Home inspectors have to report on the timber, pipes and damp under houses. Many crawlspaces are too low, dirty or unsafe to enter. They need a four-wheeled, battery-powered rover that goes in through the access hatch and sends live pictures to the handheld controller they already carry, which uses Wi-Fi.

The ground is damp soil, rubble and loose pipe. There is no light. The rover must look at the ground ahead and up at the joists, and turn round between piers. Water drips on it and mud splashes it, but it never stands in water. Firms want their own name on it, on something that can be changed.

It runs on the inspectors' own 18 V, 2 Ah slide-on tool packs (DeWalt 20 V MAX pattern), swapped without tools. No drawing of the pack is published. Measured sizes are 112 x 76 mm overall, 61.4 mm over the slide's ribs, 51.4 mm across its neck, and contacts 19 mm apart.

The maker is a small workshop that builds to order in about a week. It will not pay for moulds or press tools.

| Need | Target or limit |
|---|---|
| Volume | 100 a year |
| Size | at most 410 long, 460 wide, 200 mm high |
| Mass with pack | at most 5.5 kg |
| Turning round | within a 650 mm circle |
| Ground clearance | at least 50 mm |
| Slope | 30 degrees, on soil |
| Speed on level soil | at least 0.6 m/s |
| Ledge | survives a 100 mm drop onto one wheel |
| View | 25 degrees down to 70 up, in full darkness |
| Running time | 1 hour at a mean 30 W |
| Radio | 20 m under a floor; stops within 1 s of losing the signal |
| Water | drips and splashes |

The designer's answer:

**1. Loads, taken at the mass limit**

At 5.5 kg the rover weighs 54 N.

- Slope of 30 degrees, with 5 N of rolling resistance: (27 + 5) x 0.09 m / 4 = 0.72 N m at each wheel on average, with a 90 mm wheel radius. The weight shifts back, so a rear wheel may have to give four fifths of its side's torque, 1.15 N m.
- Ledge: I take ten times the weight on one wheel, 540 N. The real shock has to be tested.
- Level soil, with a rolling resistance of a tenth of the weight: 0.12 N m a wheel.

**2. Turning between piers: skid steer**

A steered axle loses. With a 185 mm wheelbase and 30 degrees of lock, the turning radius to the middle is 185 / tan 30 = 320 mm, and the middle of the outer front wheel runs on a circle of about 1,050 mm. Driving the two sides against each other turns the rover in its own diagonal, √(365² + 414²) = 552 mm. It also removes the need for a camera pan joint.

The price is scrubbing. If all four tyres slide sideways with a friction of 1, each wheel needs 54 x 92.5 / (4 x 170) x 0.09 = 0.66 N m. So the wheelbase is short, 185 mm, which leaves 5 mm between the tyres, and the track is wide, 340 mm. A wheelbase of 230 mm, the most that the length limit allows, would need 0.82 N m.

**3. Wheel size and clearance**

The hull is 56 mm high and centred on the axles. With 180 mm tyres, 90 - 24 - 4 - 4 leaves 58 mm under the floor screws' heads. A 130 mm tyre would leave 33 mm. I buy 180 x 68 mm crawler tyres with foam inside, so there is nothing to puncture. There is no suspension: the foam takes small bumps, and on rough ground one wheel may lift.

**4. Motor and ratio**

| Per wheel | Needed | Available |
|---|---|---|
| Slope, rear wheel | 1.15 N m | 0.98 lasting, 2.1 peak |
| Turning on the spot | 0.66 N m | 0.98 lasting, 2.1 peak |
| Speed | 64 rpm | 76 rpm free |

A 37 mm, 12 V gearmotor at 131:1 does this, though at the mass limit the slope is for short climbs only. At the 4.8 kg I expect with solid prints, it takes 1.0 N m, still just over the lasting torque. At 150:1 the motor would run at 66 rpm unloaded, with almost nothing left for load. At 70:1 the torque for a turn would take 1.7 A instead of 1.0 A, with about three times the winding heat.

Each bridge limits its motor to 2.75 A, half the stall current. All four at that limit draw 4 x 2.75 x 12 / 18 = 7.3 A from the pack, under the 15 A fuse. A thermal switch on each motor opens at 70 C.

**5. Keeping the ledge out of the gearbox**

A wheel clamped to the 6 mm motor shaft is simplest, but the 540 N would then go into the gearbox's bush. Instead, a 7075 stub axle runs in two 12 x 21 x 5 mm bearings with centres 14 mm apart, and the motor shaft only turns it. The tyre's middle plane lies between the bearings, 11.5 mm from the outer one, so the inner one takes 540 x 11.5 / 14 = 444 N. Such bearings carry about 1 kN at rest. A side force at the tyre's foot adds 90 / 14 = 6.4 times itself to each bearing, so a sideways landing is the harsher test: on top of the 540 N, (1,000 - 444) / 6.4 = 87 N of side force brings the inner bearing to its limit. The side force has to be worked out before release, and the bearings made larger or set further apart if it is higher.

Motor, bearings and axle share one turned 6061 housing. Its 65 mm skirt sits in the rim's 67 mm mouth, and the 1 mm gap keeps stones out. The aluminium also carries heat away: at 1.4 A the windings give 1.4² x 12 / 5.5 = 4.3 W. I estimate a rise of 30 K, to be tested.

The housing screws to a printed pod, 47 mm outside and 37.8 mm inside. Where the pod meets the hull the stress is 540 x 54 / 5,930 mm³ = 4.9 MPa. The hull's side is 13.5 mm thick there and 6 mm between the pods.

**6. Clamping the tyre**

Glue would make every worn tyre a scrapped wheel. Here a barrel ring holds the beads apart, while the rim's flange and an outer disc squeeze each by 0.7 mm. Four M3 screws inside the rim draw them together. Four M4 screws outside take the complete wheel off its hub.

**7. A hull without moulds**

A one-piece tub with its pods would be a print 279 mm long and 310 mm wide, and one broken pod would scrap it. I divide the walls into four corner blocks, a nose and a battery bay, all ASA, between two 4 mm ABS plates. Dowels place the prints, and tongues and grooves join the walls. The plastic lid lets the Wi-Fi through, which an aluminium one would hinder.

The battery bay lies 28 mm right of centre. That leaves the rear left corner wide enough for a 56 mm niche, where switch and fuse sit 9 mm back from knocks.

**8. Looking up and down**

A micro servo turns the camera block directly from 30 degrees down to 80 up; a brass pin carries the other side. The block weighs about 0.04 kg. With its weight 20 mm off the axis it needs 0.008 N m, against 0.07 N m lasting. At full down tilt its lower corner swings 26 mm below the axis, into the floor plate's thickness, and its top stands 25 mm above the axis when level, into the lid's. So both plates are notched.

The camera's ribbon leaves close to the axis and has about 53 mm free; I estimate that full up tilt uses 51 mm. A fixed 2 W lamp lights the way, on an aluminium holder that spreads its heat. A 20 mA lamp under the lens turns with the camera.

**9. Taking the tool pack**

The pack slides in from behind between two printed rails, onto three brass blades, and its own latch holds it. Its tail stands 26 mm behind the hull, inside the line of the tyres.

**10. Electrics**

One board carries the bridges, their controller, a 5 V converter and the lamp driver. A small Wi-Fi computer handles video and commands. Motor leads run through clips on the side walls. The rocker switch cuts every drive. The controller brakes 0.5 s after the last command.

**Making, at 100 a year**

- Plates: routed ABS sheet, with all holes from one side.
- Walls, dock, tray, camera block, name panel, discs and barrel rings: printed ASA. Machine screws that end in a print get heat-set inserts. The pods, nose and camera cradle need supports.
- Housings, hubs, spacers, retainers and pin: turned. The housings are then milled and the hubs broached.
- Rims: turned from ABS bar, then drilled.
- Lamp holder: milled. Blades and lamp window: cut from brass and acrylic sheet.
- Drive board: four-layer FR4, varnished.
- Bought: gearmotors, bearings, tyres, servo, camera, computer, LED, reflector, connectors and screws.

**Assembly**

1. Fit inserts and dowels. Mount both boards on the tray.
2. Build the nose with camera, servo, pin and lamp.
3. Set tray, blocks, nose and bay wall on their dowels, and drive 17 screws from below.
4. Fit the dock and its blades, and seal the leads' way.
5. Build each drive unit on the bench, slide it into its pod from outside, and fit three screws.
6. Plug in leads and ribbon, and close the lid with six screws.
7. Clamp the tyres, fit the wheels, slide in the pack.

To change a motor, take off the lid and unplug it, remove the wheel, and draw the unit out.

**Check against the brief**

| Target | Verdict |
|---|---|
| Size | met: 365 x 414 x 180 mm over the wheel screws |
| Mass | met by estimate: 4.8 kg with solid prints, to be weighed |
| Turning | met: 552 mm |
| Clearance | 58 mm with unloaded tyres; met if they sag by 8 mm at most, to be measured |
| Slope | lasting torque met up to 4.6 kg, above that for short climbs only, as at the estimated 4.8 kg (1.0 N m); open until the prints lose 0.2 kg or the gearmotor has more lasting torque; grip to be tested |
| Speed | met by calculation: 76 x (1 - 0.12 / 4.4) = 74 rpm, about 0.7 m/s against 0.6 |
| Ledge | open: side force on the bearings to be worked out, then to be tested |
| View | tilt drawn for 30 down to 80 up, open until the ribbon's slack is worked out; lighting to be tested, above all on the joists |
| Running time | met by calculation for a new pack: 36 Wh / 30 W = 1.2 h; aged and cold packs, which must still give 30 Wh, to be tested |
| Radio | range, and live pictures on the inspectors' controller, to be tested; stop set at 0.5 s, to be tested, also on a slope |
| Water | to be tested |
| Tool pack | to be tested on a real pack |
| Firm's name | met: separate panel on four screws, changed with the lid off |
| Volume, no moulds | no moulds: met; printing hours for 100 a year, and for one order in about a week, to be worked out |

Weak spots:

- Lid and wall seams have no gasket. The hull drains instead, and has no sealing rating. If splashes reach the boards, the seams that leak need gaskets.
- There is no holding brake. Shorted motors resist rolling, but the rover may creep on a slope. It would then miss the 1 s stop, and the motors would need brakes.
- The ribbon has only about 2 mm to spare at full up tilt, by estimate. Its path there must be drawn before release, and the loop lengthened if it pulls tight.
- There are no wheel encoders, so the driver corrects drift by video.
- The main lamp doesn't tilt. Joists overhead get only its stray light and the small lamp's. Should they stay too dark, a stronger lamp has to go into the camera block.

design.py (build123d, millimetres) builds the pieces and their assembly, and ends with product, the parts list, where each made piece names the folder of its shop programs. Its other words: bodies: what moves as one, the first standing still; joins: how the copies of a body hold; joints: a tree, each at 0 in the pose drawn; after: joints that move first; holds_by: the pair that keeps a setting, or hand, or load; flexible: thin and springy; stops: copies that meet at the end of a range; rolls: how it runs on the floor; cables: drawn only; order: each copy with the way it comes from, and how far; show: about six seconds of the product at work; comes_out: pulls right out; along: threaded on before the wire is fixed; slings: cloth or cord fast to two bodies; bends: pressed aside as the other moves; yearly: how many are made in a year; spec: the ratings, loads, sizes and flows of such a product; drives: what moves each axis. Part 1 of 3:

FILE: design.py
"""Four-wheeled crawlspace inspection rover: skid steer, tilting camera, lamp, slide-on tool battery."""
import math

from build123d import *


# Axes: x forward, y to the rover's left
TYRE_D = 180
AXLE_Z = TYRE_D / 2
WHEELBASE = 185
TRACK = 340
TILT_X = 126
TILT_RANGE = [-30, 80]
# Each wheel: front or rear, left or right, angle of its screw square, which way its tread points
WHEELS = {"front left": (1, 1, 0, 1), "front right": (1, -1, 7, -1), "rear left": (-1, 1, 0, 1), "rear right": (-1, -1, -29, 1)}

# Fasteners: head diameter, head height, key
CAP_HEAD = {2.5: (4.5, 2.5, 2), 3: (5.5, 3, 2.5), 4: (7, 4, 3)}  # ISO 4762
SUNK_HEAD = {3: (6.72, 1.86, 2), 4: (8.96, 2.48, 2.5)}  # ISO 10642
CLEAR = {2.5: 2.9, 3: 3.4, 4: 4.5}
INSERT_HOLE, INSERT_L, SHORT_INSERT_L = {2.5: 3.5, 3: 4, 4: 5}, {2.5: 4, 3: 5, 4: 8}, 4  # the slim heat-set inserts of the shop's stock
DOWEL_D, DOWEL_L, DOWEL_SEAT, DOWEL_SEAT_DEPTH = 3, 8, 3.1, 3  # ISO 2338, bonded in blind holes
DOWEL_HOLE, DOWEL_FLOAT, DOWEL_DEPTH = 3.2, 1.4, 6  # their holes and slots in the prints
PILOT_D, PILOT_DEPTH = 1.7, 6.5  # for 2.2 mm thread-forming screws
GAP = 0.3  # between printed pieces
LEAD_IN = 0.5

# Body: printed wall sections between two plates
FRONT, REAR, BODY_W, WALL_H, WALL_T, PLATE_T, CORNER_R = 143, 136, 232, 48, 6, 4, 4
SIDE, MID_H = BODY_W / 2, WALL_H / 2
FLOOR_Z, LID_Z = AXLE_Z - MID_H, AXLE_Z + MID_H
SCREW_INSET, POST_D, PARTITION_T = 8, 11, 4
POST_X, POST_Y = FRONT - SCREW_INSET, SIDE - SCREW_INSET
SIDE_T, POD_WALL_X = SCREW_INSET + POST_D / 2, 61  # from pod to corner the side wall is thick, and takes the wheel's moment
MOTOR_WIRE_D, CLIP_X, CLIP_Y, CLIP_H, CLIP_T = 1.8, 44, 104, 36, 4  # clips for the motor leads
CLIP_SLOT, CLIP_MOUTH, CLIP_REACH = MOTOR_WIRE_D + GAP, MOTOR_WIRE_D - 0.1, 5  # the finger is stiff, and a lead's insulation gives
SEAM_X, SEAM_CHAMFER = -9, 0.6
TONGUE_W, TONGUE_L, JOINT_W, JOINT_L = 3, 4, 10, 8
SEAM_POST_X = SEAM_X - 7
NOSE_RIGHT, NOSE_LEFT = -88, 55
CAMERA_BAY_W, CAMERA_BAY_X = 44, 100
BAY_Y, BAY_W, BAY_X, BAY_MOUTH_R = -28, 100, -47, 1
BAY_LEFT, BAY_RIGHT = BAY_Y + BAY_W / 2 + PARTITION_T, BAY_Y - BAY_W / 2 - PARTITION_T
PANEL_X, PANEL_L, PANEL_W, PANEL_T, PANEL_INSET = 25, 78, 106, 1.2, 6
LID_SCREWS = [(x, y) for x in (POST_X, 0, SCREW_INSET - REAR) for y in (POST_Y, -POST_Y)]
REAR_SCREWS = [(SEAM_POST_X, POST_Y), (SEAM_POST_X, -POST_Y)]
NOSE_SCREWS = [(POST_X, -76), (CAMERA_BAY_X - 7, 20.4), (CAMERA_BAY_X - 7, -20.4)]
BAY_SCREWS = [(BAY_X - 26, BAY_LEFT + 3), (BAY_X - 26, BAY_RIGHT - 3)]
PANEL_HOLES = [(i * (PANEL_L / 2 - PANEL_INSET), j * (PANEL_W / 2 - PANEL_INSET)) for i in (1, -1) for j in (1, -1)]
# Each print stands on two dowels of the bottom plate, the first in a hole and the second in a slot
BLOCK_DOWELS = [(117, 109), (66, 109)]
NOSE_DOWELS = [(133.5, 26.3), (138, -83.5)]
BAY_DOWELS = [(-112, BAY_LEFT + 1), (-112, BAY_RIGHT - 1)]
TRAY_DOWELS = [(-10, 0), (58, 0)]
DRAINS = [(x, y) for x in (118, -118) for y in (95, -95)]  # in the hull's corners

# Wheel drive; heights run outward along the axle from the tyre's middle plane
GEARBOX_D, GEARBOX_L, CAN_D, CAN_L = 36.8, 26.5, 34.8, 30.7  # 37D gearmotor
SHAFT_OFFSET, SHAFT_D, SHAFT_FLAT, SHAFT_L, FLAT_L = 7, 6, 5.4, 22, 12  # its D-shaft
BOSS_D, BOSS_L, MOTOR_PCD, MOTOR_THREAD_L = 12, 6, 31, 3  # its face
TERMINAL_PITCH, TERMINAL_W, TERMINAL_L = 22.5, 2.9, 5  # its tags
CUTOUT_L, CUTOUT_W, CUTOUT_T, CUTOUT_X = 15, 7, 3.6, 15  # bimetal switch on the can's back
MOTOR_HOLES = [(SHAFT_OFFSET + MOTOR_PCD / 2 * math.cos(a), MOTOR_PCD / 2 * math.sin(a)) for a in map(math.radians, (30, 90, 270, 330, 150, 210))]
MOTOR_SCREWS = MOTOR_HOLES[:4]  # the other two lie under the bearings' tube
POD_D, MOTOR_BORE = 47, GEARBOX_D + 1
POD_END, POD_PCD, LUG_W, LUG_T, LUG_ANGLES = -15, 54, 8, 8, (47, 180, -47)  # three lugs carry the housing
POD_SCREWS = [(POD_PCD / 2 * math.cos(a), POD_PCD / 2 * math.sin(a)) for a in map(math.radians, LUG_ANGLES)]
SKIRT_D, SKIRT_BORE, SKIRT_END = 65, POD_PCD + LUG_W + 2 * GAP, -32.5  # shuts the rim's mouth to 1 mm
FLANGE_T, RECESS_D, RECESS_DEPTH = 3.5, GEARBOX_D + 0.4, 1  # the recess clocks the motor, the hub centres it
MOTOR_FACE, FLANGE_FACE = POD_END + RECESS_DEPTH, POD_END + FLANGE_T
MOTOR_BACK = MOTOR_FACE - GEARBOX_L - CAN_L
BEARING_BORE, BEARING_D, BEARING_W, INNER_RING_D, BEARING_ZS = 12, 21, 5, 14.9, (-5, 9)  # two 6801 to a wheel
SEAT_D, JOURNAL_D = BEARING_D + 0.02, BEARING_BORE + 0.01  # H7 and k5: the turning ring is the tight one
OUTER_SHOULDER_D, INNER_SHOULDER_D, SEAT_END = 19, 14.4, BEARING_ZS[1] + BEARING_W  # each touches one ring only
TUBE_D, TUBE_END = 25, SEAT_END + 1.5
SPACER_L, SPACER_BORE, SPACER_RIB_D, SPACER_RIB_T = BEARING_ZS[1] - BEARING_ZS[0] - BEARING_W, BEARING_BORE + 0.2, BEARING_D - 0.4, 2
RETAINER_D, RETAINER_L = BEARING_D - 0.04, BEARING_ZS[0] - MOTOR_FACE - 0.2  # leaves 0.2 of end play
CIRCLIP_T, GROOVE_D, GROOVE_W, GROOVE_END = 1, 11.5, 1.1, BEARING_ZS[0] - 0.1  # DIN 471 12 x 1
HUB_START, HUB_BACK, HUB_FACE, HUB_D, HUB_PILOT_D, HUB_PILOT_L = MOTOR_FACE + BOSS_L + 0.5, TUBE_END + 1, 25, 28, 10, 3
HUB_BORE, HUB_FLAT, HUB_DRILL = SHAFT_D + 0.02, SHAFT_FLAT - SHAFT_D / 2 + 0.01, 4.8  # D-bore for the gearmotor's shaft
ENTRY_D, ENTRY_END, RELIEF_D, RELIEF_START = 6.5, -3.2, 7, 9  # drilled before and behind the D-bore
WHEEL_PCD = 20
WHEEL_HOLES = [(WHEEL_PCD / 2 * math.cos(a), WHEEL_PCD / 2 * math.sin(a)) for a in map(math.radians, (0, 90, 180, 270))]
BEAD_D, BEAD_IN, BEAD_OUT, BEAD_SQUEEZE = 74, 25.2, 29, 0.7  # bead seat of the 2.9 inch class
BEAD_PCD, DISC_BOSS_D, DISC_SEAT_D, DISC_BOSS_H = 58, 8, 8.6, 2  # four screws from inside shut the bead clamp
BEAD_SCREWS = [(BEAD_PCD / 2 * math.cos(a), BEAD_PCD / 2 * math.sin(a)) for a in map(math.radians, (45, 135, 225, 315))]
DISC_D, DISC_T, RIM_MOUTH = 85, 4, 67
RIM_BORE, BARREL_T, BARREL_D = 70, 1.2, 83

# Tyre: half sections as (radius, height), tread blocks as (along the tread, across it)
PITCHES, CROWN_R, FOAM_R, RIB_R, SIPE_W, SIPE_DEPTH = 28, 85.5, 82, 72, 0.8, 1.2
SHOULDER_BLOCK = [(-7.5, 14.5), (-4, 14), (6, 18.5), (6, 36), (-5, 36), (-5, 23), (-7.5, 21.5)]
CENTRE_BLOCK = [(-7, 5), (-2, -4), (4, 3), (6, 10), (4, 14.5), (-3, 11.5)]
SIPES = [((-5, 0), (5, 13)), ((-6, 9), (2, -1)), ((-1, 13), (6, 5)), *[((-6, z), (7, z)) for z in (23.5, 27)], *[((y, 19), (y, 29)) for y in (-1.2, 2.4)]]

# Camera block; its origin is on the tilt axis
BLOCK_W, BLOCK_H, BLOCK_FRONT, BLOCK_BACK, FACE_T, CHEEK_T = 38, 44, 14, -11, 4, 4.5
FACE_BACK = BLOCK_FRONT - FACE_T
LENS_Z, LENS_D, HOOD_D, HOOD_ANGLE, COLLAR_D, FILL_LAMP_Z = 10, 10, 21, 104, 14, -11
HUMP_W, HUMP_H, HUMP_BACK, CREST_Y, CREST_H = 33, 2.4, -5, 5, 3.4
ORING_CORD, ORING_SEAT_D, ORING_X = 1.5, 12.4, 9.9  # round the lens, squeezed by a fifth
ORING_MOUTH_X, ORING_LEAD_L, ORING_LEAD_ANGLE = 8.7, 0.9, 20  # the lead-in of its seat
FACE_SCREWS = [(14, -15), (-14, -15)]
CAMERA_W, CAMERA_H, CAMERA_T, CAMERA_X = 25, 24, 1, 5  # camera module, holes 21 x 12.5
CAMERA_HOLES = [(y, z) for y in (10.5, -10.5) for z in (LENS_Z, LENS_Z - 12.5)]
CAMERA_TOP = LENS_Z + 9.5
RIBBON_W, RIBBON_T, RIBBON_SLOT, RIBBON_X = 16, 0.15, 0.12, CAMERA_X - 2.4
STRIP_L, STRIP_W, STRIP_GAP = BLOCK_W - 2 * CHEEK_T, 5, 3.5  # square foam tape grips and seals the ribbon at each end of its loop
FILL_WIRE_D, FILL_LEADS_Y = 1, -12  # the fill lamp's two leads, beside the ribbon
OUTLET_X, OUTLET_Z = HUMP_BACK - STRIP_GAP, 2  # the ribbon leaves the block close to the axis
INLET_X, INLET_Z = -44, MID_H - STRIP_GAP  # and enters the body under the lid, behind a recess for its slack
LOOP_Z, LOOP_R = 27.5, 12.5  # corner and radius of its free loop, which has slack at full tilt
SERVO_L, SERVO_W, SERVO_H, SERVO_OFFSET, SERVO_PITCH, EAR_T = 22.8, 12.2, 22.5, 5.5, 28, 2.5  # micro servo
SERVO_TOP, SERVO_CAP, HORN_FACE, HORN_D, HORN_L, HORN_T = 4.5, 8.5, 13.5, 7, 13, 1.7  # heights over the ears
SERVO_Y = CAMERA_BAY_W / 2 + SERVO_CAP
SERVO_SCREWS = [-SERVO_OFFSET + SERVO_PITCH / 2, -SERVO_OFFSET - SERVO_PITCH / 2]
PIN_D, PIN_L, PIN_HEAD_D, PIN_HEAD_T, PIN_HOLE = 5, 10, 8, 1.2, 5.3
PIN_Y = -CAMERA_BAY_W / 2 - PARTITION_T + PIN_HEAD_T + 0.1

# Lamp; heights run forward from the inner face of the front wall
LAMP_Y, LAMP_D, WINDOW_D, WINDOW_T, LIP_T = -48, 36, 38, 1.5, 1.2
LAMP_SCREWS = [(17, 17), (-17, 17)]
HOLDER_W, HOLDER_H, HOLDER_L, HOLDER_R, HOLDER_BORE, HOLDER_DEPTH = 43.6, 45, 25, 3, 35, 19
HOLDER_TAP, HOLDER_DRILL, HOLDER_WIRE_D, HOLDER_WIRE_Z = 9, 12, 5, -16
STAR_D, STAR_T, STAR_PCD, STAR_NOTCH = 20, 1.6, 19, 3.2  # standard 20 mm LED star board
STAR_SCREWS = [(0, STAR_PCD / 2), (0, -STAR_PCD / 2)]
WINDOW_Z = WALL_T - LIP_T - WINDOW_T

# Battery dock; its origin is on the bottom plate, at the middle of the bay's front wall
DOCK_L, DOCK_W, DOCK_FLOOR, DOCK_LEDGE, RAIL_T = 89, 96, 14, 19, 7
# Slide, catch and blades for a DeWalt 20 V MAX (18 V XR) pack; its maker publishes no sizes, so the first dock is tried on a pack
RAIL_GAP, RIB_GAP, TERMINAL_X = 52, 62, -29
CATCH_X, CATCH_L, CATCH_W, CATCH_DEPTH, CATCH_PLAY = -83, 10, 22, 5, 0.6
BLADE_T, BLADE_YS, BLADE_TIP = 1, [19, 0, -19], -42
BEVEL, BEVEL_ANGLE = 0.4, 20  # on both sides of a blade's tip
RAIL_START, RAIL_GRIP, DOCK_GRIP = 8 - DOCK_L, 2.5, 12  # the screws' heads lie below the pack
RAIL_SCREWS = [(x, y) for x in (-72, -39) for y in (37, -37)]
DOCK_SCREWS = [(-80, 21), (-80, -21), (-49, 15), (-49, -15)]
DOCK_DOWELS = [(-83, -40), (-8, -40)]
DOCK_POCKETS = [(-70, -27, 0, 17, 11.5), *[(-76, -16, y, 18, 10.5) for y in (36, -36)], *[(-42, -27, y, 13, 11.5) for y in (17.5, -17.5)]]  # from, to, y, width, height
ANCHOR_X, ANCHOR_L, ANCHOR_Z, WELL_X, WELL_W, TAIL_HOLE = -24, 8, 9, -13, 10, (-9, 16.5)
DOCK_DRAIN = (WELL_X + WELL_W / 2, -10)
BATTERY_WIRE_D, SENSE_WIRE_D, WAY_D, WAY_Z = 2.6, 1.2, 9, 14.5  # the leads' way through the bay's wall
WAY_LEADS = [(0, 2, BATTERY_WIRE_D), (3, 0, SENSE_WIRE_D), (0, -2, BATTERY_WIRE_D)]  # plus, thermistor and minus, from its middle
PACK_L, PACK_W, PACK_H, PACK_FRONT, LATCH_LIFT = 112, 76, 29, -3, 4
SLOT_W, SLOT_END, FORK_T, FORK_NIP = 3.6, BLADE_TIP - 4, 0.4, 0.1  # the pack's contacts
PACK_Z = DOCK_LEDGE + RAIL_T + GAP

# Electrics
SWITCH_Y, FUSE_Y, SWITCH_W, SWITCH_H, SWITCH_PANEL_T, FUSE_D = 50, 80, 19, 12.8, 2, 12
NICHE_W, NICHE_H, NICHE_DEPTH = 56, 22, 9  # switch and fuse lie back from the rear wall, where nothing knocks them
TRAY_T, TRAY_BOSS_H, TRAY_POST_H = 2.5, 7.5, 11
TRAY_SCREWS = [(-10, 80), (-10, -80), (70, 24), (70, -24)]
BOARD_X, BOARD_L, BOARD_W, BOARD_T = -10, 56, 140, 1.6
BOARD_HOLES = [(x, y) for x in (23.5, -23.5) for y in (65.5, 0, -65.5)]
BOARD_Z = FLOOR_Z + TRAY_BOSS_H
COMPUTER_X, COMPUTER_L, COMPUTER_W, COMPUTER_T = 54, 65, 30, 1.4
COMPUTER_HOLES = [(x, y) for x in (29, -29) for y in (11.5, -11.5)]  # 58 x 23
HEADER_Y, HEADER_H = 11.5, 14
RIBBON_Z = BOARD_Z + COMPUTER_T + 0.65
# Sockets on the drive board: x, y and the angle of their row of pins
MOTOR_SOCKETS = {name: (12 * end, 63 * side, 0 if side > 0 else 180) for name, (end, side, _, _) in WHEELS.items()}
POWER_SOCKET, LINK_SOCKET, SERVO_SOCKET = (-21.5, 36, 90), (21, 18, 90), (22, 42, 90)
SIGNAL_SOCKETS = {"lamp": (22, -38, 90), "thermistor": (-22.5, 11, 90)}
FILL_SOCKET = (22, -12, 90)  # of a smaller series, so that the fill lamp's plug doesn't fit the lamp's driver
VH_PITCH, VH_H, XH_PITCH, XH_H, PH_PITCH, PH_H, XT_PITCH, XT_H, IDC_H = 3.96, 16.5, 2.5, 9.8, 2, 8, 5, 20, 14

LOW = (Align.CENTER, Align.CENTER, Align.MIN)
HIGH = (Align.CENTER, Align.CENTER, Align.MAX)
CUT = Mode.SUBTRACT


def span(x0, x1, y0, y1):
    """A rectangular face between two corners."""
    return Pos((x0 + x1) / 2, (y0 + y1) / 2) * Face.make_rect(abs(x1 - x0), abs(y1 - y0))


def block(x0, x1, y0, y1, z0, z1):
    """A box between two corners."""
    return Pos(min(x0, x1), min(y0, y1), min(z0, z1)) * Solid.make_box(abs(x1 - x0), abs(y1 - y0), abs(z1 - z0))


def turned(*points):
    """A solid of revolution about z through (radius, height) points."""
    return Solid.revolve(Face(Wire.make_polygon([(r, 0, z) for r, z in points])), 360, Axis.Z)


def bore(d, depth):
    """A blind hole down from z = 0, with a lead-in."""
    return turned((0, 0), (d / 2 + LEAD_IN, 0), (d / 2, -LEAD_IN), (d / 2, -depth), (0, -depth))


def insert_hole(d, depth=None):
    """The hole for a heat-set insert, with room for melt under it."""
    depth = depth or INSERT_L[d] + 1.5
    return turned((0, 0), (INSERT_HOLE[d] / 2, 0), (INSERT_HOLE[d] / 2, -depth), (0, -depth))


def dowel_holes(hole, slot):
    """A hole and a slot that points at it, up from z = 0, each with a lead-in."""
    along = math.degrees(math.atan2(slot[1] - hole[1], slot[0] - hole[0]))
    with BuildPart() as holes:
        for d, depth, taper in ((DOWEL_HOLE, DOWEL_DEPTH, 0), (DOWEL_HOLE + 2 * LEAD_IN, LEAD_IN, 45)):
            with BuildSketch():
                with Locations(hole):
                    Circle(d / 2)
                with Locations(slot):
                    SlotCenterToCenter(DOWEL_FLOAT, d, along)
            extrude(amount=depth, taper=taper)
    return holes.solids()


def tongue():
    """A tongue along y, half of it in its wall; its lower end is pointed, to find the groove."""
    with BuildPart() as key:
        Box(TONGUE_W, 2 * TONGUE_L, WALL_H, align=LOW)
        chamfer(key.edges().group_by(Axis.Z)[0], 1)
    return key.part


def frame(origin, up, x=None):
    """A place whose z axis points along up."""
    return Plane(origin, x_dir=x, z_dir=up).location


def under(points, z=0):
    """Places on a face that looks down."""
    return [frame((x, y, z), (0, 0, -1), (1, 0, 0)) for x, y in points]


def over(points, z=0):
    """Places on a face that looks up."""
    return [Pos(x, y, z) for x, y in points]


def near(shapes, *points):
    """The vertices or edges nearest to each of the points."""
    return [shapes.sort_by_distance(p)[0] for p in points]


# ---------------------------------------------------------------- plates

def plate_outline(battery_notch):
    with BuildSketch() as outline:
        add(span(-REAR, FRONT, -SIDE, SIDE))
        add(span(CAMERA_BAY_X, FRONT, -CAMERA_BAY_W / 2, CAMERA_BAY_W / 2), mode=CUT)
        if battery_notch:
            add(span(-REAR, BAY_X, BAY_Y - BAY_W / 2, BAY_Y + BAY_W / 2), mode=CUT)
        corners = outline.vertices()
        mouth = corners.filter_by(lambda v: v.X < 1 - REAR and abs(v.Y) < POST_Y)
        fillet(corners - mouth, CORNER_R)
        if mouth:
            fillet(near(outline.vertices(), *mouth), BAY_MOUTH_R)
    return outline.sketch


def in_bay(points):
    """Points of the dock, as they lie on the bottom plate."""
    return [(BAY_X + x, BAY_Y + y) for x, y in points]


# Holes of the plates, by diameter and depth
TOP_HOLES = {(CLEAR[4], PLATE_T): LID_SCREWS + [(PANEL_X + x, y) for x, y in PANEL_HOLES]}
FLOOR_SCREWS = LID_SCREWS + REAR_SCREWS + NOSE_SCREWS + BAY_SCREWS + TRAY_SCREWS
DOWELS = [(end * x, side * y) for end, side, _, _ in WHEELS.values() for x, y in BLOCK_DOWELS] + NOSE_DOWELS + BAY_DOWELS + TRAY_DOWELS + in_bay(DOCK_DOWELS)
BOTTOM_HOLES = {(CLEAR[4], PLATE_T): FLOOR_SCREWS + DRAINS + in_bay([DOCK_DRAIN]), (INSERT_HOLE[4], PLATE_T): in_bay(DOCK_SCREWS), (DOWEL_SEAT, DOWEL_SEAT_DEPTH): DOWELS}


def plate(holes, battery_notch):
    with BuildPart() as sheet:
        extrude(plate_outline(battery_notch), PLATE_T)
        for (d, depth), points in holes.items():
            with Locations(*over(points, PLATE_T)):
                Hole(d / 2, depth)
    return sheet.part


def make_top_plate():
    return plate(TOP_HOLES, battery_notch=True)


def make_bottom_plate():
    return plate(BOTTOM_HOLES, battery_notch=False)


def make_logo_panel():
    with BuildPart() as panel:
        with BuildSketch():
            RectangleRounded(PANEL_L, PANEL_W, 1)
            with Locations(*PANEL_HOLES):
                Circle(CLEAR[4] / 2, mode=CUT)
        extrude(amount=PANEL_T)
    return panel.part


# ---------------------------------------------------------------- wall sections

def corner_block(end, side, reach):
    """A corner of the body with its motor pod, drawn as the front left one and mirrored. Its end wall stops at y = reach."""
    tip, seam = FRONT if end > 0 else REAR, end * SEAM_X + GAP / 2
    posts = [(tip - SCREW_INSET, POST_Y), (0, POST_Y) if end > 0 else (-SEAM_POST_X, POST_Y)]
    groove_w, groove_l, inner, thin, post_end = TONGUE_W + 2 * GAP, TONGUE_L + GAP, SIDE - SIDE_T, SIDE - WALL_T, posts[1][0] + POST_D / 2
    switched = end < 0 < side
    end_t = NICHE_DEPTH + PARTITION_T if switched else WALL_T
    axle = frame((WHEELBASE / 2, TRACK / 2, MID_H), (0, 1, 0), (-1, 0, 0))
    wall_in, wall_out = inner - TRACK / 2, SIDE - TRACK / 2
    with BuildPart() as corner:
        with BuildSketch() as wall:
            add(span(seam, tip, inner, SIDE))
            add(span(post_end, POD_WALL_X, inner, thin), mode=CUT)
            add(span(tip - end_t, tip, reach, SIDE))
            add(span(tip - JOINT_W, tip, reach, reach + JOINT_L))
            fillet(near(wall.vertices(), (tip, SIDE), (tip - end_t, inner), (post_end, thin), (POD_WALL_X, thin)), CORNER_R)
            chamfer(near(wall.vertices(), (tip, reach), (seam, SIDE)), SEAM_CHAMFER)
            add(span(tip - (JOINT_W + groove_w) / 2, tip - (JOINT_W - groove_w) / 2, reach, reach + groove_l), mode=CUT)
            if end > 0:
                add(span(seam, seam + groove_l, SIDE - (JOINT_W + groove_w) / 2, SIDE - (JOINT_W - groove_w) / 2), mode=CUT)
        extrude(amount=WALL_H)
        if end < 0:
            add(Pos(seam, SIDE - JOINT_W / 2) * Rot(0, 0, 90) * tongue())
        # Clip: the two motor leads snap in through its narrow mouth, one over the other
        finger, top, knee = CLIP_Y - CLIP_REACH, CLIP_H + 4, CLIP_H - 4
        with BuildSketch(Plane.YZ.offset(CLIP_X)) as clip:
            Polygon((thin, knee - (thin - finger)), (thin, top), (finger, top), (finger, knee), align=None)
            with Locations((CLIP_Y, CLIP_H)):
                Rectangle(CLIP_SLOT, 2 * CLIP_SLOT, mode=CUT)
                Rectangle(CLIP_MOUTH, top - CLIP_H, align=(Align.CENTER, Align.MIN), mode=CUT)
            chamfer(near(clip.vertices(), (CLIP_Y - CLIP_MOUTH / 2, top), (CLIP_Y + CLIP_MOUTH / 2, top)), LEAD_IN)
        extrude(amount=CLIP_T / 2, both=True)
        # Pod, on the motor's centre
        with Locations(axle * Pos(SHAFT_OFFSET, 0, wall_out)):
            Cylinder(POD_D / 2, POD_END - wall_out, align=LOW)
        # Its lugs, whose tips centre the housing's skirt, and the bore that the motor slides into from outside
        with BuildSketch(Plane(axle).offset(POD_END)):
            for angle in LUG_ANGLES:
                with PolarLocations(POD_PCD / 4, 1, angle):
                    SlotCenterToCenter(POD_PCD / 2, LUG_W)
        extrude(amount=-LUG_T)
        with Locations(axle * Pos(SHAFT_OFFSET, 0, POD_END)):
            add(bore(MOTOR_BORE, POD_END - wall_in), mode=CUT)
        with Locations(*[axle * place for place in over(POD_SCREWS, POD_END)]):
            add(insert_hole(3), mode=CUT)
        with Locations(*under(posts), *over(posts if end > 0 else posts[:1], WALL_H)):
            add(insert_hole(4), mode=CUT)
        add(dowel_holes(*BLOCK_DOWELS), mode=CUT)
        if switched:
            # Niche with a sloping roof, and the cut-outs for the power switch and the fuse holder
            wide, high, panel = SWITCH_W + GAP, SWITCH_H + GAP, tip - NICHE_DEPTH
            with BuildSketch(Plane.XZ.offset(-(SWITCH_Y + FUSE_Y) / 2)):
                low, roof = MID_H - NICHE_H / 2, MID_H + NICHE_H / 2
                Polygon((panel, low), (tip, low - 3), (tip, roof + NICHE_DEPTH), (panel, roof), align=None)
            extrude(amount=NICHE_W / 2, both=True, mode=CUT)
            add(block(tip - end_t, panel, SWITCH_Y - wide / 2, SWITCH_Y + wide / 2, MID_H - high / 2, MID_H + high / 2), mode=CUT)
            add(block(tip - end_t, panel - SWITCH_PANEL_T, SWITCH_Y - wide / 2 - 2, SWITCH_Y + wide / 2 + 2, MID_H - high / 2, MID_H + high / 2), mode=CUT)
            with Locations(frame((panel, FUSE_Y, MID_H), (1, 0, 0))):
                Hole(FUSE_D / 2 + GAP / 2, PARTITION_T)
        if end < 0:
            mirror(about=Plane.YZ, mode=Mode.REPLACE)
        if side < 0:
            mirror(about=Plane.XZ, mode=Mode.REPLACE)
    return corner.part


def make_front_left_block():
    return corner_block(1, 1, NOSE_LEFT + GAP)


def make_front_right_block():
    return corner_block(1, -1, -NOSE_RIGHT + GAP)


def make_rear_left_block():
    return corner_block(-1, 1, BAY_LEFT + GAP)


def make_rear_right_block():
    return corner_block(-1, -1, -BAY_RIGHT + GAP)


def make_nose():
    """The middle of the front wall: lamp opening, camera bay, servo seat."""
    half, inner = CAMERA_BAY_W / 2, FRONT - WALL_T
    lamp = frame((inner, LAMP_Y, MID_H), (1, 0, 0), (0, 1, 0))
    with BuildPart() as nose:
        with BuildSketch() as wall:
            add(span(inner, FRONT, NOSE_RIGHT, NOSE_LEFT))
            add(span(CAMERA_BAY_X - PARTITION_T, FRONT, -half - PARTITION_T, half + PARTITION_T))
            add(span(FRONT - JOINT_W, FRONT, NOSE_RIGHT, NOSE_SCREWS[0][1]))
            add(span(FRONT - JOINT_W, FRONT, NOSE_LEFT - TONGUE_L, NOSE_LEFT))
            with Locations(*NOSE_SCREWS):
                Circle(POST_D / 2)
            add(span(CAMERA_BAY_X, FRONT, -half, half), mode=CUT)
            fillet(near(wall.vertices(), (FRONT, half), (FRONT, -half)), CORNER_R)
            fillet(near(wall.vertices(), (CAMERA_BAY_X, half), (CAMERA_BAY_X, -half)), CORNER_R / 2)
            chamfer(near(wall.vertices(), (FRONT, NOSE_RIGHT), (FRONT, NOSE_LEFT)), SEAM_CHAMFER)
        extrude(amount=WALL_H)
        with Locations((FRONT - JOINT_W / 2, NOSE_LEFT), (FRONT - JOINT_W / 2, NOSE_RIGHT)):
            add(tongue())
        with Locations(*under(NOSE_SCREWS)):
            add(insert_hole(4), mode=CUT)
        # Lamp opening, with a lip for the window
        with Locations(lamp):
            add(turned((0, 0), (WINDOW_D / 2 + GAP, 0), (WINDOW_D / 2 + GAP, WALL_T - LIP_T), (LAMP_D / 2, WALL_T - LIP_T), (LAMP_D / 2, WALL_T), (0, WALL_T)), mode=CUT)
        with Locations(*[lamp * place for place in over(LAMP_SCREWS, WALL_T)]):
            Hole(CLEAR[4] / 2, WALL_T)
        # Servo seat in the left cheek
        add(block(TILT_X - SERVO_W / 2 - 3, inner, half + PARTITION_T, SERVO_Y, 0, MID_H + SERVO_SCREWS[0] + 4))
        with BuildSketch(Plane((TILT_X, half, MID_H - SERVO_OFFSET), (0, 0, 1), (0, 1, 0))):
            Rectangle(SERVO_L + 2 * GAP, SERVO_W + 2 * GAP)
        extrude(amount=SERVO_CAP, mode=CUT)
        with Locations(*[frame((TILT_X, SERVO_Y, MID_H + z), (0, 1, 0)) for z in SERVO_SCREWS]):
            Hole(PILOT_D / 2, PILOT_DEPTH)
        # Boss for the pivot pin in the right cheek
        boss_h = half - BLOCK_W / 2 - 2 * GAP
        with Locations(frame((TILT_X, -half, MID_H), (0, 1, 0))):
            Cone(PIN_D + boss_h, PIN_D, boss_h, align=LOW)
        with Locations(frame((TILT_X, -half - PARTITION_T, MID_H), (0, -1, 0))):
            CounterBoreHole(PIN_HOLE / 2, PIN_HEAD_D / 2 + GAP, PIN_Y + half + PARTITION_T, PARTITION_T + boss_h)
        add(dowel_holes(*NOSE_DOWELS), mode=CUT)
        # Recess under the lid for the ribbon's slack; its floor sheds water into the bay
        mouth, back, sill = CAMERA_BAY_X, TILT_X + INLET_X, MID_H + INLET_Z
        knee = sill - 11
        foot = knee - (mouth - back)
        with BuildSketch(Plane.XZ):
            Polygon((mouth, foot - STRIP_W), (mouth, WALL_H), (back - STRIP_W, WALL_H), (back - STRIP_W, knee), align=None)
        extrude(amount=STRIP_L / 2 + PARTITION_T, both=True)
        with BuildSketch(Plane.XZ) as recess:
            Polygon((mouth, foot), (mouth, WALL_H), (back - STRIP_W, WALL_H), (back - STRIP_W, sill), (back, sill), (back, knee), align=None)
            fillet(near(recess.vertices(), (back, sill)), 1)
        extrude(amount=STRIP_L / 2, both=True, mode=CUT)
    return nose.part


def make_bay_wall():
    """The three walls of the battery bay."""
    with BuildPart() as bay:
        with BuildSketch() as wall:
            add(span(-REAR, BAY_X + PARTITION_T, BAY_RIGHT, BAY_LEFT))
            fillet(wall.vertices().group_by(Axis.X)[-1], CORNER_R + PARTITION_T)
            with Locations(*BAY_SCREWS, *BAY_DOWELS):
                Circle(POST_D / 2)
            add(span(-REAR, BAY_X, BAY_RIGHT + PARTITION_T, BAY_LEFT - PARTITION_T), mode=CUT)
            fillet(near(wall.vertices(), (BAY_X, BAY_RIGHT + PARTITION_T), (BAY_X, BAY_LEFT - PARTITION_T)), CORNER_R)
        extrude(amount=WALL_H)
        with Locations((JOINT_W / 2 - REAR, BAY_LEFT), (JOINT_W / 2 - REAR, BAY_RIGHT)):
            add(tongue())
        with Locations(*under(BAY_SCREWS)):
            add(insert_hole(4), mode=CUT)
        add(dowel_holes(*BAY_DOWELS), mode=CUT)
        # Way for the battery's leads
        with Locations(frame((BAY_X + TAIL_HOLE[0], BAY_LEFT, WAY_Z), (0, 1, 0))):
            Hole(WAY_D / 2, PARTITION_T)
    return bay.part


def make_lead_seal():
    """Sealant, filled in round the battery's three leads."""
    with BuildPart() as seal:
        with BuildSketch():
            Circle(WAY_D / 2)
            for x, y, d in WAY_LEADS:
                with Locations((x, y)):
                    Circle(d / 2, mode=CUT)
        extrude(amount=PARTITION_T)
    return seal.part


# ---------------------------------------------------------------- battery dock

def dock_outline():
    with BuildSketch() as outline:
        add(span(-DOCK_L, -GAP, -DOCK_W / 2, DOCK_W / 2))
        fillet(outline.vertices(), CORNER_R - 1)
    return outline.sketch


def make_dock_base():
    with BuildPart() as base:
        extrude(dock_outline(), DOCK_LEDGE)
        add(block(-DOCK_L, TERMINAL_X, -RIB_GAP / 2, RIB_GAP / 2, DOCK_FLOOR, DOCK_LEDGE), mode=CUT)
        chamfer(near(base.edges(), (-DOCK_L, RIB_GAP / 2, DOCK_LEDGE - 2), (-DOCK_L, -RIB_GAP / 2, DOCK_LEDGE - 2)), 1)
        add(block(CATCH_X, CATCH_X + CATCH_L, -CATCH_W / 2, CATCH_W / 2, DOCK_FLOOR - CATCH_DEPTH, DOCK_FLOOR), mode=CUT)
        add(block(-DOCK_L, CATCH_X + CATCH_L, -CATCH_W / 2 - 3, CATCH_W / 2 + 3, DOCK_FLOOR - 1, DOCK_FLOOR), mode=CUT)
        # Slots for the blades, and the drained well for their leads
        with Locations(*[(0, y) for y in BLADE_YS]):
            slot = (BLADE_T + GAP) / 2
            add(block(TERMINAL_X, WELL_X, -slot, slot, DOCK_FLOOR + 1, DOCK_LEDGE), mode=CUT)
            add(block(ANCHOR_X - GAP / 2, ANCHOR_X + ANCHOR_L + GAP / 2, -slot, slot, ANCHOR_Z - GAP, DOCK_LEDGE), mode=CUT)
        add(block(WELL_X, WELL_X + WELL_W, BLADE_YS[-1] - 5, DOCK_W / 2, 4, DOCK_LEDGE), mode=CUT)
        with Locations(DOCK_DRAIN):
            Hole(CLEAR[4] / 2)
        # Gabled pockets in the underside, which print without support
        for x0, x1, y, wide, high in DOCK_POCKETS:
            with BuildSketch(Plane.YZ.offset(x0)):
                with Locations((y, 0)):
                    Polygon((-wide / 2, 0), (wide / 2, 0), (wide / 2, high - wide / 2), (0, high), (-wide / 2, high - wide / 2), align=None)
            extrude(amount=x1 - x0, mode=CUT)
        add(dowel_holes(*DOCK_DOWELS), mode=CUT)
        with Locations(*over(DOCK_SCREWS, DOCK_GRIP)):
            CounterSinkHole(CLEAR[4] / 2, SUNK_HEAD[4][0] / 2, DOCK_GRIP, 90)
            Cylinder(SUNK_HEAD[4][0] / 2 + 0.1, DOCK_FLOOR - DOCK_GRIP, align=LOW, mode=CUT)
        with Locations(*over(RAIL_SCREWS, DOCK_LEDGE)):
            add(insert_hole(3), mode=CUT)
    return base.part


def make_dock_frame():
    """Both rails, and the bridge that shuts the blades in."""
    with BuildPart() as rails:
        extrude(dock_outline(), RAIL_T)
        add(block(-DOCK_L, TERMINAL_X, -RAIL_GAP / 2, RAIL_GAP / 2, 0, RAIL_T), mode=CUT)
        add(block(-DOCK_L, RAIL_START, -RIB_GAP / 2, RIB_GAP / 2, 0, RAIL_T), mode=CUT)
        chamfer(near(rails.edges(), (RAIL_START, RAIL_GAP / 2, RAIL_T / 2), (RAIL_START, -RAIL_GAP / 2, RAIL_T / 2)), 2)
        # A shallow step along each rail, and a notch in the bridge
        add(block(RAIL_START, TERMINAL_X - 14, -RAIL_GAP / 2 - 4, RAIL_GAP / 2 + 4, RAIL_T - 2, RAIL_T), mode=CUT)
        add(block(TERMINAL_X, TERMINAL_X + 8, -3, 3, RAIL_T - 3, RAIL_T), mode=CUT)
        with Locations(*over(RAIL_SCREWS, RAIL_T)):
            CounterBoreHole(CLEAR[3] / 2, CAP_HEAD[3][0] / 2 + GAP, RAIL_T - RAIL_GRIP)
    return rails.part


BLADE_LOW, BLADE_HIGH = DOCK_FLOOR + 1, DOCK_LEDGE - GAP
BLADE_OUTLINE = [(BLADE_TIP, BLADE_LOW + 2), (BLADE_TIP + 2, BLADE_LOW), (ANCHOR_X, BLADE_LOW), (ANCHOR_X, ANCHOR_Z), (ANCHOR_X + ANCHOR_L, ANCHOR_Z),
                 (ANCHOR_X + ANCHOR_L, BLADE_LOW), (WELL_X + 1, BLADE_LOW), (WELL_X + 1, BLADE_LOW - 1), (TAIL_HOLE[0] + 3, BLADE_LOW - 1), (TAIL_HOLE[0] + 3, BLADE_HIGH),
                 (TERMINAL_X - GAP, BLADE_HIGH), (TERMINAL_X - GAP, BLADE_HIGH + 3), (BLADE_TIP + 2, BLADE_HIGH + 3), (BLADE_TIP, BLADE_HIGH + 1)]
TAIL_HOLE_D = 2


def make_contact_blade():
    with BuildPart() as blade:
        with BuildSketch():
            Polygon(*BLADE_OUTLINE, align=None)
            with Locations(TAIL_HOLE):
                Circle(TAIL_HOLE_D / 2, mode=CUT)
        extrude(amount=BLADE_T)
        run = BEVEL / math.tan(math.radians(BEVEL_ANGLE))
        with BuildSketch(Plane.XZ):
            Polygon((BLADE_TIP, 0), (BLADE_TIP + run, 0), (BLADE_TIP, BEVEL), align=None)
            Polygon((BLADE_TIP, BLADE_T), (BLADE_TIP, BLADE_T - BEVEL), (BLADE_TIP + run, BLADE_T), align=None)
        extrude(amount=-PACK_Z, mode=CUT)
    return blade.part


PACK_REAR = PACK_FRONT - PACK_L
LATCH_W, LATCH_Z, LATCH_T = CATCH_W - 2, DOCK_FLOOR + 3, 4


def make_battery():
    """The tool pack, base up, with the ribs of its slide below; five 18650 cells lie across it, ahead of its sloping tail."""
    top, crown = PACK_Z + PACK_H, PACK_REAR + 16
    with BuildPart() as pack:
        with BuildSketch(Plane.XZ) as side:
            Polygon((PACK_REAR, PACK_Z), (PACK_FRONT, PACK_Z), (PACK_FRONT, top), (crown, top), (PACK_REAR, top - 14), align=None)
            fillet(near(side.vertices(), (PACK_FRONT, top), (crown, top), (PACK_REAR, top - 14)), 6)
        extrude(amount=PACK_W / 2, both=True)
        fillet(pack.edges().filter_by(lambda e: abs(e.center().Y) > PACK_W / 2 - 1 and e.center().Z > PACK_Z + 1), 5)
        # Label field, a row of small slots, a long one, and the grooves of the grip
        add(block(crown + 36, PACK_FRONT - 10, -PACK_W / 2 + 9, PACK_W / 2 - 9, top - 0.6, top), mode=CUT)
        with Locations((crown + 29, 0, top)), GridLocations(0, 10, 1, 5):
            Box(3, 6, 2, mode=CUT)
        add(block(crown + 15, crown + 22, -PACK_W / 2 + 12, PACK_W / 2 - 12, top - 1, top), mode=CUT)
        with Locations((crown, 0, top)), GridLocations(0, 11, 1, 5):
            Box(20, 4, 4, mode=CUT)
        add(block(PACK_REAR + 4, TERMINAL_X, -RAIL_GAP / 2 + GAP, RAIL_GAP / 2 - GAP, DOCK_FLOOR + GAP, PACK_Z))
        add(block(-DOCK_L, TERMINAL_X, -RIB_GAP / 2 + GAP, RIB_GAP / 2 - GAP, DOCK_FLOOR + GAP, DOCK_LEDGE - GAP))
        # Flared slots for the blades
        with BuildSketch(Plane.XY.offset(DOCK_FLOOR)):
            with Locations(*[(0, y) for y in BLADE_YS]):
                Polygon(*mirrored([(TERMINAL_X, SLOT_W / 2 + 1), (TERMINAL_X - 2, SLOT_W / 2), (SLOT_END, SLOT_W / 2)]), align=None)
        extrude(amount=BLADE_HIGH + 4 - DOCK_FLOOR, mode=CUT)
        # Room for the latch
        add(block(PACK_REAR, CATCH_X + CATCH_L, -LATCH_W / 2 - 0.1, LATCH_W / 2 + 0.1, LATCH_Z, LATCH_Z + LATCH_T + LATCH_LIFT), mode=CUT)
        add(block(CATCH_X + CATCH_PLAY - 0.1, CATCH_X + CATCH_L, -LATCH_W / 2 - 0.1, LATCH_W / 2 + 0.1, DOCK_FLOOR, LATCH_Z), mode=CUT)
    return pack.part


def make_battery_contact():
    """A sprung fork of the pack; its waist is drawn into the blade that it grips."""
    wall, waist = SLOT_W / 2, BLADE_T / 2 - FORK_NIP
    inside = [(SLOT_END + FORK_T, wall - FORK_T), (SLOT_END + 2, wall - FORK_T), (TERMINAL_X - 8, waist), (TERMINAL_X - 6, waist), (TERMINAL_X - 4, waist + 0.8)]
    outside = [(SLOT_END, wall), *[(x, y + FORK_T) for x, y in inside[1:]]]
    with BuildPart() as fork:
        with BuildSketch():
            Polygon(*mirrored([*inside, *reversed(outside)]), align=None)
        extrude(amount=BLADE_HIGH + 1 - BLADE_LOW)
    return fork.part


def make_battery_latch():
    """The pack's sprung button and hook; the hook's front is a ramp."""
    hook, tip, nose = CATCH_X + CATCH_PLAY, DOCK_FLOOR - LATCH_LIFT + 1, CATCH_X + CATCH_L - 0.1
    with BuildPart() as latch:
        with BuildSketch(Plane.XZ):
            Polygon((PACK_REAR - 2, LATCH_Z), (hook, LATCH_Z), (hook, tip), (hook + 2, tip), (nose, DOCK_FLOOR + 1), (nose, LATCH_Z + LATCH_T), (PACK_REAR - 2, LATCH_Z + LATCH_T), align=None)
        extrude(amount=LATCH_W / 2, both=True)
    return latch.part


# ---------------------------------------------------------------- wheel drive

def make_gearmotor():
    """Gearbox and can; the origin is on the shaft, at the gearbox's face."""
    back = -GEARBOX_L - CAN_L
    with BuildPart() as motor:
        with Locations((SHAFT_OFFSET, 0)):
            add(turned((0, 0), (GEARBOX_D / 2 - 0.4, 0), (GEARBOX_D / 2, -0.4), (GEARBOX_D / 2, -GEARBOX_L), (CAN_D / 2, -GEARBOX_L),
                       (CAN_D / 2, back + 1), (CAN_D / 2 - 1, back), (3.9, back), (3.9, back - 1.6), (0, back - 1.6)))
        Cylinder(BOSS_D / 2, BOSS_L, align=LOW)
        with Locations(*over([(SHAFT_OFFSET, TERMINAL_PITCH / 2), (SHAFT_OFFSET, -TERMINAL_PITCH / 2)], back)):
            Box(TERMINAL_W, 0.5, TERMINAL_L, align=HIGH)
        with Locations((0, 0, BOSS_L)):
            Hole(SHAFT_D / 2 + 0.02, 2 * BOSS_L)
        with Locations(*over(MOTOR_HOLES)):
            Hole(1.5, MOTOR_THREAD_L)
    return motor.part


def make_motor_shaft():
    with BuildPart() as shaft:
        add(turned((0, -BOSS_L), (SHAFT_D / 2, -BOSS_L), (SHAFT_D / 2, SHAFT_L - 0.4), (SHAFT_D / 2 - 0.4, SHAFT_L), (0, SHAFT_L)))
        add(block(SHAFT_FLAT - SHAFT_D / 2, SHAFT_D, -SHAFT_D, SHAFT_D, SHAFT_L - FLAT_L, SHAFT_L), mode=CUT)
    return shaft.part


def make_thermal_cutout():
    with BuildPart() as cutout:
        Box(CUTOUT_W, CUTOUT_L, CUTOUT_T, align=HIGH)
        fillet(cutout.edges().filter_by(Axis.Y), 1)
    return cutout.part


def make_bearing_outer():
    """The outer ring with its seals, which lie back from the faces."""
    seal, ring, outside = INNER_RING_D / 2 + 0.05, OUTER_SHOULDER_D / 2 - 0.2, BEARING_D / 2
    with BuildPart() as outer:
        add(turned((seal, 0.2), (ring, 0.2), (ring, 0), (outside - 0.3, 0), (outside, 0.3), (outside, BEARING_W - 0.3), (outside - 0.3, BEARING_W),
                   (ring, BEARING_W), (ring, BEARING_W - 0.2), (seal, BEARING_W - 0.2)))
    return outer.part


def make_bearing_inner():
    inside, outside = BEARING_BORE / 2, INNER_RING_D / 2
    with BuildPart() as ring:
        add(turned((inside, 0.3), (inside + 0.3, 0), (outside, 0), (outside, BEARING_W), (inside + 0.3, BEARING_W), (inside, BEARING_W - 0.3)))
    return ring.part


# Half section of the housing: outside from the tube's end to the skirt's, and inside back again
HOUSING_OUTSIDE = [(TUBE_D / 2 - LEAD_IN, TUBE_END), (TUBE_D / 2, TUBE_END - LEAD_IN), (TUBE_D / 2, FLANGE_FACE + 1), (TUBE_D / 2 + 1, FLANGE_FACE),
                   (SKIRT_D / 2 - LEAD_IN, FLANGE_FACE), (SKIRT_D / 2, FLANGE_FACE - LEAD_IN), (SKIRT_D / 2, SKIRT_END)]
HOUSING_INSIDE = [(SKIRT_BORE / 2 + LEAD_IN, SKIRT_END), (SKIRT_BORE / 2, SKIRT_END + LEAD_IN), (SKIRT_BORE / 2, POD_END), (SEAT_D / 2 + LEAD_IN, POD_END), (SEAT_D / 2 + LEAD_IN, MOTOR_FACE),
                  (SEAT_D / 2, MOTOR_FACE + LEAD_IN), (SEAT_D / 2, SEAT_END), (OUTER_SHOULDER_D / 2, SEAT_END), (OUTER_SHOULDER_D / 2, TUBE_END)]

def make_drive_housing():
    """Carries the motor and both wheel bearings. Its skirt keeps stones out of the rim and sheds the motor's heat."""
    with BuildPart() as housing:
        add(turned(*HOUSING_OUTSIDE, *HOUSING_INSIDE))
        with Locations((SHAFT_OFFSET, 0, POD_END)):
            Cylinder(RECESS_D / 2, RECESS_DEPTH, align=LOW, mode=CUT)
        with Locations(*over(MOTOR_SCREWS + POD_SCREWS, FLANGE_FACE)):
            Hole(CLEAR[3] / 2, FLANGE_T)
    return housing.part


def make_bearing_spacer():
    """Lies between the inner rings; its rib keeps it on the axis until the hub is in."""
    half = [(SPACER_BORE / 2, SPACER_L / 2), (INNER_SHOULDER_D / 2, SPACER_L / 2), (INNER_SHOULDER_D / 2, SPACER_RIB_T / 2), (SPACER_RIB_D / 2, SPACER_RIB_T / 2)]
    with BuildPart() as spacer:
        add(turned(*mirrored(half)))
    return spacer.part


def make_bearing_retainer():
    """Lies between the gearbox and the nearer outer ring."""
    with BuildPart() as sleeve:
        Cylinder(RETAINER_D / 2, RETAINER_L, align=LOW)
        Hole(OUTER_SHOULDER_D / 2)
    return sleeve.part


def make_circlip():
    with BuildPart() as clip:
        with BuildSketch():
            Circle(GROOVE_D / 2 + 1.8)
            with Locations((GROOVE_D / 2 + 1.2, 2.2), (GROOVE_D / 2 + 1.2, -2.2)):
                Circle(1.6)
                Circle(0.85, mode=CUT)
            Circle(GROOVE_D / 2, mode=CUT)
            add(span(0, GROOVE_D, -0.7, 0.7), mode=CUT)
        extrude(amount=-CIRCLIP_T)
    return clip.part


# Half section of the hub, from the journal's end to the pilot's
HUB_END = HUB_FACE + HUB_PILOT_L
HUB_PROFILE = [(JOURNAL_D / 2 - 0.3, HUB_START), (JOURNAL_D / 2, HUB_START + 0.3), (JOURNAL_D / 2, SEAT_END), (INNER_SHOULDER_D / 2, SEAT_END),
               (INNER_SHOULDER_D / 2, HUB_BACK), (HUB_D / 2 - LEAD_IN, HUB_BACK), (HUB_D / 2, HUB_BACK + LEAD_IN), (HUB_D / 2, HUB_FACE - LEAD_IN),
               (HUB_D / 2 - LEAD_IN, HUB_FACE), (HUB_PILOT_D / 2, HUB_FACE), (HUB_PILOT_D / 2, HUB_END - LEAD_IN), (HUB_PILOT_D / 2 - LEAD_IN, HUB_END)]


def drill_point(d):
    """The length of a 118 degree point."""
    return d / 2 / math.tan(math.radians(59))


def d_bore():
    with BuildSketch() as section:
        Circle(HUB_BORE / 2)
        add(span(HUB_FLAT, HUB_BORE, -HUB_BORE, HUB_BORE), mode=CUT)
    return section.sketch


def make_wheel_hub():
    """A stub axle in the two bearings; the gearmotor's shaft only turns it."""
    with BuildPart() as hub:
        add(turned((ENTRY_D / 2 + LEAD_IN, HUB_START), *HUB_PROFILE, (RELIEF_D / 2, HUB_END), (RELIEF_D / 2, RELIEF_START), (0, RELIEF_START - drill_point(RELIEF_D)),
                   (0, ENTRY_END + drill_point(ENTRY_D)), (ENTRY_D / 2, ENTRY_END), (ENTRY_D / 2, HUB_START + LEAD_IN)))
        extrude(d_bore(), HUB_END, both=True, mode=CUT)
        add(turned((GROOVE_D / 2, GROOVE_END), (HUB_D / 2, GROOVE_END), (HUB_D / 2, GROOVE_END - GROOVE_W), (GROOVE_D / 2, GROOVE_END - GROOVE_W)), mode=CUT)
        with Locations(*over(WHEEL_HOLES, HUB_FACE)):
            Hole(2)
    return hub.part


# Half section of the rim: outside from the web to the flange, and inside back again
RIM_BACK, RIM_PILOT = -BEAD_OUT - DISC_T, HUB_PILOT_D + 0.2
RIM_OUTSIDE = [(BEAD_D / 2 - 1, BEAD_OUT), (BEAD_D / 2, BEAD_OUT - 1), (BEAD_D / 2, -BEAD_OUT), (DISC_D / 2, -BEAD_OUT), (DISC_D / 2, RIM_BACK + LEAD_IN), (DISC_D / 2 - LEAD_IN, RIM_BACK)]
RIM_RELIEF = [1.5 - BEAD_OUT, HUB_FACE - 1.5]  # behind its mouth the cup is wider, so that sand doesn't pack
RIM_INSIDE = [(RIM_MOUTH / 2 + LEAD_IN, RIM_BACK), (RIM_MOUTH / 2, RIM_BACK + LEAD_IN), (RIM_MOUTH / 2, RIM_RELIEF[0]), *[(RIM_BORE / 2, z) for z in RIM_RELIEF],
              (RIM_MOUTH / 2, RIM_RELIEF[1]), (RIM_MOUTH / 2, HUB_FACE)]


def make_wheel_rim():
    """A cup over the drive: its flange clamps the inner bead, its web sits on the hub."""
    with BuildPart() as rim:
        add(turned(*RIM_OUTSIDE, *RIM_INSIDE, (RIM_PILOT / 2 + LEAD_IN, HUB_FACE), (RIM_PILOT / 2, HUB_FACE + LEAD_IN), (RIM_PILOT / 2, BEAD_OUT)))
        with Locations(*over(WHEEL_HOLES, BEAD_OUT)):
            Hole(CLEAR[4] / 2, BEAD_OUT - HUB_FACE)
        # Seats for the disc's bosses
        with Locations(*over(BEAD_SCREWS, BEAD_OUT)):
            CounterBoreHole(CLEAR[3] / 2, DISC_SEAT_D / 2, DISC_BOSS_H, BEAD_OUT - HUB_FACE)
    return rim.part


def make_barrel_ring():
    """Holds the beads apart, so that rim and disc can squeeze them."""
    inside, lip = BEAD_D / 2 + GAP, BARREL_D / 2
    half = [(inside, BEAD_IN - LEAD_IN), (inside + LEAD_IN, BEAD_IN), (lip, BEAD_IN), (lip, BEAD_IN - 2), (inside + BARREL_T, BEAD_IN - 5)]
    with BuildPart() as ring:
        add(turned(*mirrored(half)))
    return ring.part


def make_wheel_disc():
    with BuildPart() as disc:
        add(turned((0, DISC_T), (DISC_D / 2 - LEAD_IN, DISC_T), (DISC_D / 2, DISC_T - LEAD_IN), (DISC_D / 2, 0), (0, 0)))
        with Locations(*over(WHEEL_HOLES, DISC_T)):
            Hole(CLEAR[4] / 2)
        # Bosses that centre and clock it on the rim, and take the bead screws
        with Locations(*under(BEAD_SCREWS, -DISC_BOSS_H)):
            add(turned((0, 0), (DISC_BOSS_D / 2 - LEAD_IN, 0), (DISC_BOSS_D / 2, -LEAD_IN), (DISC_BOSS_D / 2, -DISC_BOSS_H), (0, -DISC_BOSS_H)))
            add(insert_hole(3, SHORT_INSERT_L + 0.8), mode=CUT)
    return disc.part


def mirrored(half):
    """A whole section from its upper half."""
    return [*half, *[(r, -z) for r, z in reversed(half)]]


def tread_band(crown):
    """The ring from which the blocks are cut, with steps down the sidewall."""
    side = [(80.5, 32.4), (80, 31), (78, 32), (78, 33), (RIB_R + 1, 34), (RIB_R + 1, 31), (76.5, 29.8), (CROWN_R - 3, 22), (CROWN_R - 1, 15)]
    return turned(*mirrored([(crown, 15), (crown - 2, 25), (crown - 5, 30.5), *side]))


def tread_blocks():
    """One shoulder block and one centre block, with their sipes."""
    with BuildPart() as sipes:
        with BuildSketch(Plane.YZ.offset(CROWN_R - 1)):
            for a, b in SIPES:
                along = Vector(b) - Vector(a)
                with Locations((Vector(a) + Vector(b)) / 2):
                    Rectangle(along.length, SIPE_W, math.degrees(math.atan2(along.Y, along.X)))
        extrude(amount=TYRE_D / 2)
        add(tread_band(TYRE_D / 2 - SIPE_DEPTH), mode=CUT)
    with BuildPart() as blocks:
        with BuildSketch(Plane.YZ):
            Polygon(*SHOULDER_BLOCK, align=None)
            Polygon(*CENTRE_BLOCK, align=None)
        extrude(amount=TYRE_D)
        add(tread_band(TYRE_D / 2), mode=Mode.INTERSECT)
        add(sipes.solids(), mode=CUT)
    return blocks.part


def make_tyre():
    """A hollow crawler tyre; the two halves of its chevron tread lie half a pitch apart."""
    bead, guard = BEAD_D / 2, DISC_D / 2 + 0.7
    blocks = tread_blocks()
    with BuildPart() as tyre:
        with BuildSketch(Plane.XZ):
            with BuildLine():
                Polyline((46, 29.5), (guard, BEAD_IN), (bead, BEAD_IN), (bead, BEAD_OUT + BEAD_SQUEEZE), (guard, BEAD_OUT + BEAD_SQUEEZE), (guard, 32))
                ThreePointArc((guard, 32), (58, 34), (RIB_R - 1, 32.8))
                Polyline((RIB_R - 1, 32.8), (RIB_R - 0.5, 33.4), (RIB_R, 32.6), (77, 31), (80.5, 27.5), (CROWN_R - 1.7, 22.5), (CROWN_R, 15.5), (CROWN_R, 0))
                Polyline((46, 29.5), (60, 31.5), (75, 28.5), (FOAM_R, 19), (FOAM_R, 0))
                mirror(about=Plane.XZ)
            make_face()
        revolve(axis=Axis.Z)
        with PolarLocations(0, PITCHES):
            add([*blocks.solids(), *(Rot(0, 0, 180 / PITCHES) * blocks.mirror(Plane.XY)).solids()])
    return tyre.part


def make_tyre_foam():
    """The ring that comes in the tyre."""
    half = [(BARREL_D / 2, BEAD_IN - 1), (45, BEAD_IN), (49, 29), (74.5, 28.4), (FOAM_R, 18.5)]
    with BuildPart() as foam:
        add(turned(*mirrored(half)))
    return foam.part


# ---------------------------------------------------------------- camera

FORWARD = dict(up=(1, 0, 0), x=(0, 1, 0))


def make_camera_face():
    with BuildPart() as face:
        add(block(FACE_BACK, BLOCK_FRONT, -BLOCK_W / 2, BLOCK_W / 2, -BLOCK_H / 2, BLOCK_H / 2))
        fillet(face.edges().filter_by(Axis.X), 1.5)
        with Locations(*[frame((CAMERA_X, y, z), **FORWARD) for y, z in CAMERA_HOLES]):
            Cylinder(2.6, FACE_BACK - CAMERA_X, align=LOW)
            Cylinder(PILOT_D / 2, PILOT_DEPTH, align=LOW, mode=CUT)
        with Locations(frame((FACE_BACK, 0, FILL_LAMP_Z), **FORWARD)):
            Cylinder(4.2, 3.6, align=HIGH)
            Hole(2.5 + GAP / 2)
        with Locations(frame((BLOCK_FRONT, 0, FILL_LAMP_Z), **FORWARD)):
            CounterSinkHole(2.5 + GAP / 2, 3.5, FACE_T, 90)
        # A dish round the lens's collar
        dish = (HOOD_D - COLLAR_D) / 2 / math.tan(math.radians(HOOD_ANGLE / 2))
        with Locations(frame((BLOCK_FRONT, 0, LENS_Z), **FORWARD)):
            add(turned((COLLAR_D / 2, 0), (HOOD_D / 2, 0), (COLLAR_D / 2, -dish)), mode=CUT)
            add(bore(LENS_D + 2 * GAP, FACE_T), mode=CUT)
        # Seat of the O-ring with its lead-in, which the lens holder shuts
        seat_l, flare = ORING_X + (ORING_CORD + 0.1) / 2 - ORING_MOUTH_X, ORING_LEAD_L * math.tan(math.radians(ORING_LEAD_ANGLE))
        with Locations(frame((ORING_MOUTH_X, 0, LENS_Z), (-1, 0, 0))):
            Cylinder(ORING_SEAT_D / 2 + 1.4, FACE_BACK - ORING_MOUTH_X, align=HIGH)
            Hole(ORING_SEAT_D / 2, seat_l)
            Cone(ORING_SEAT_D / 2, ORING_SEAT_D / 2 + flare, ORING_LEAD_L, align=HIGH, mode=CUT)
        with Locations(*[frame((BLOCK_FRONT, y, z), **FORWARD) for y, z in FACE_SCREWS]):
            CounterSinkHole(CLEAR[3] / 2, SUNK_HEAD[3][0] / 2, FACE_T, 90)
    return face.part
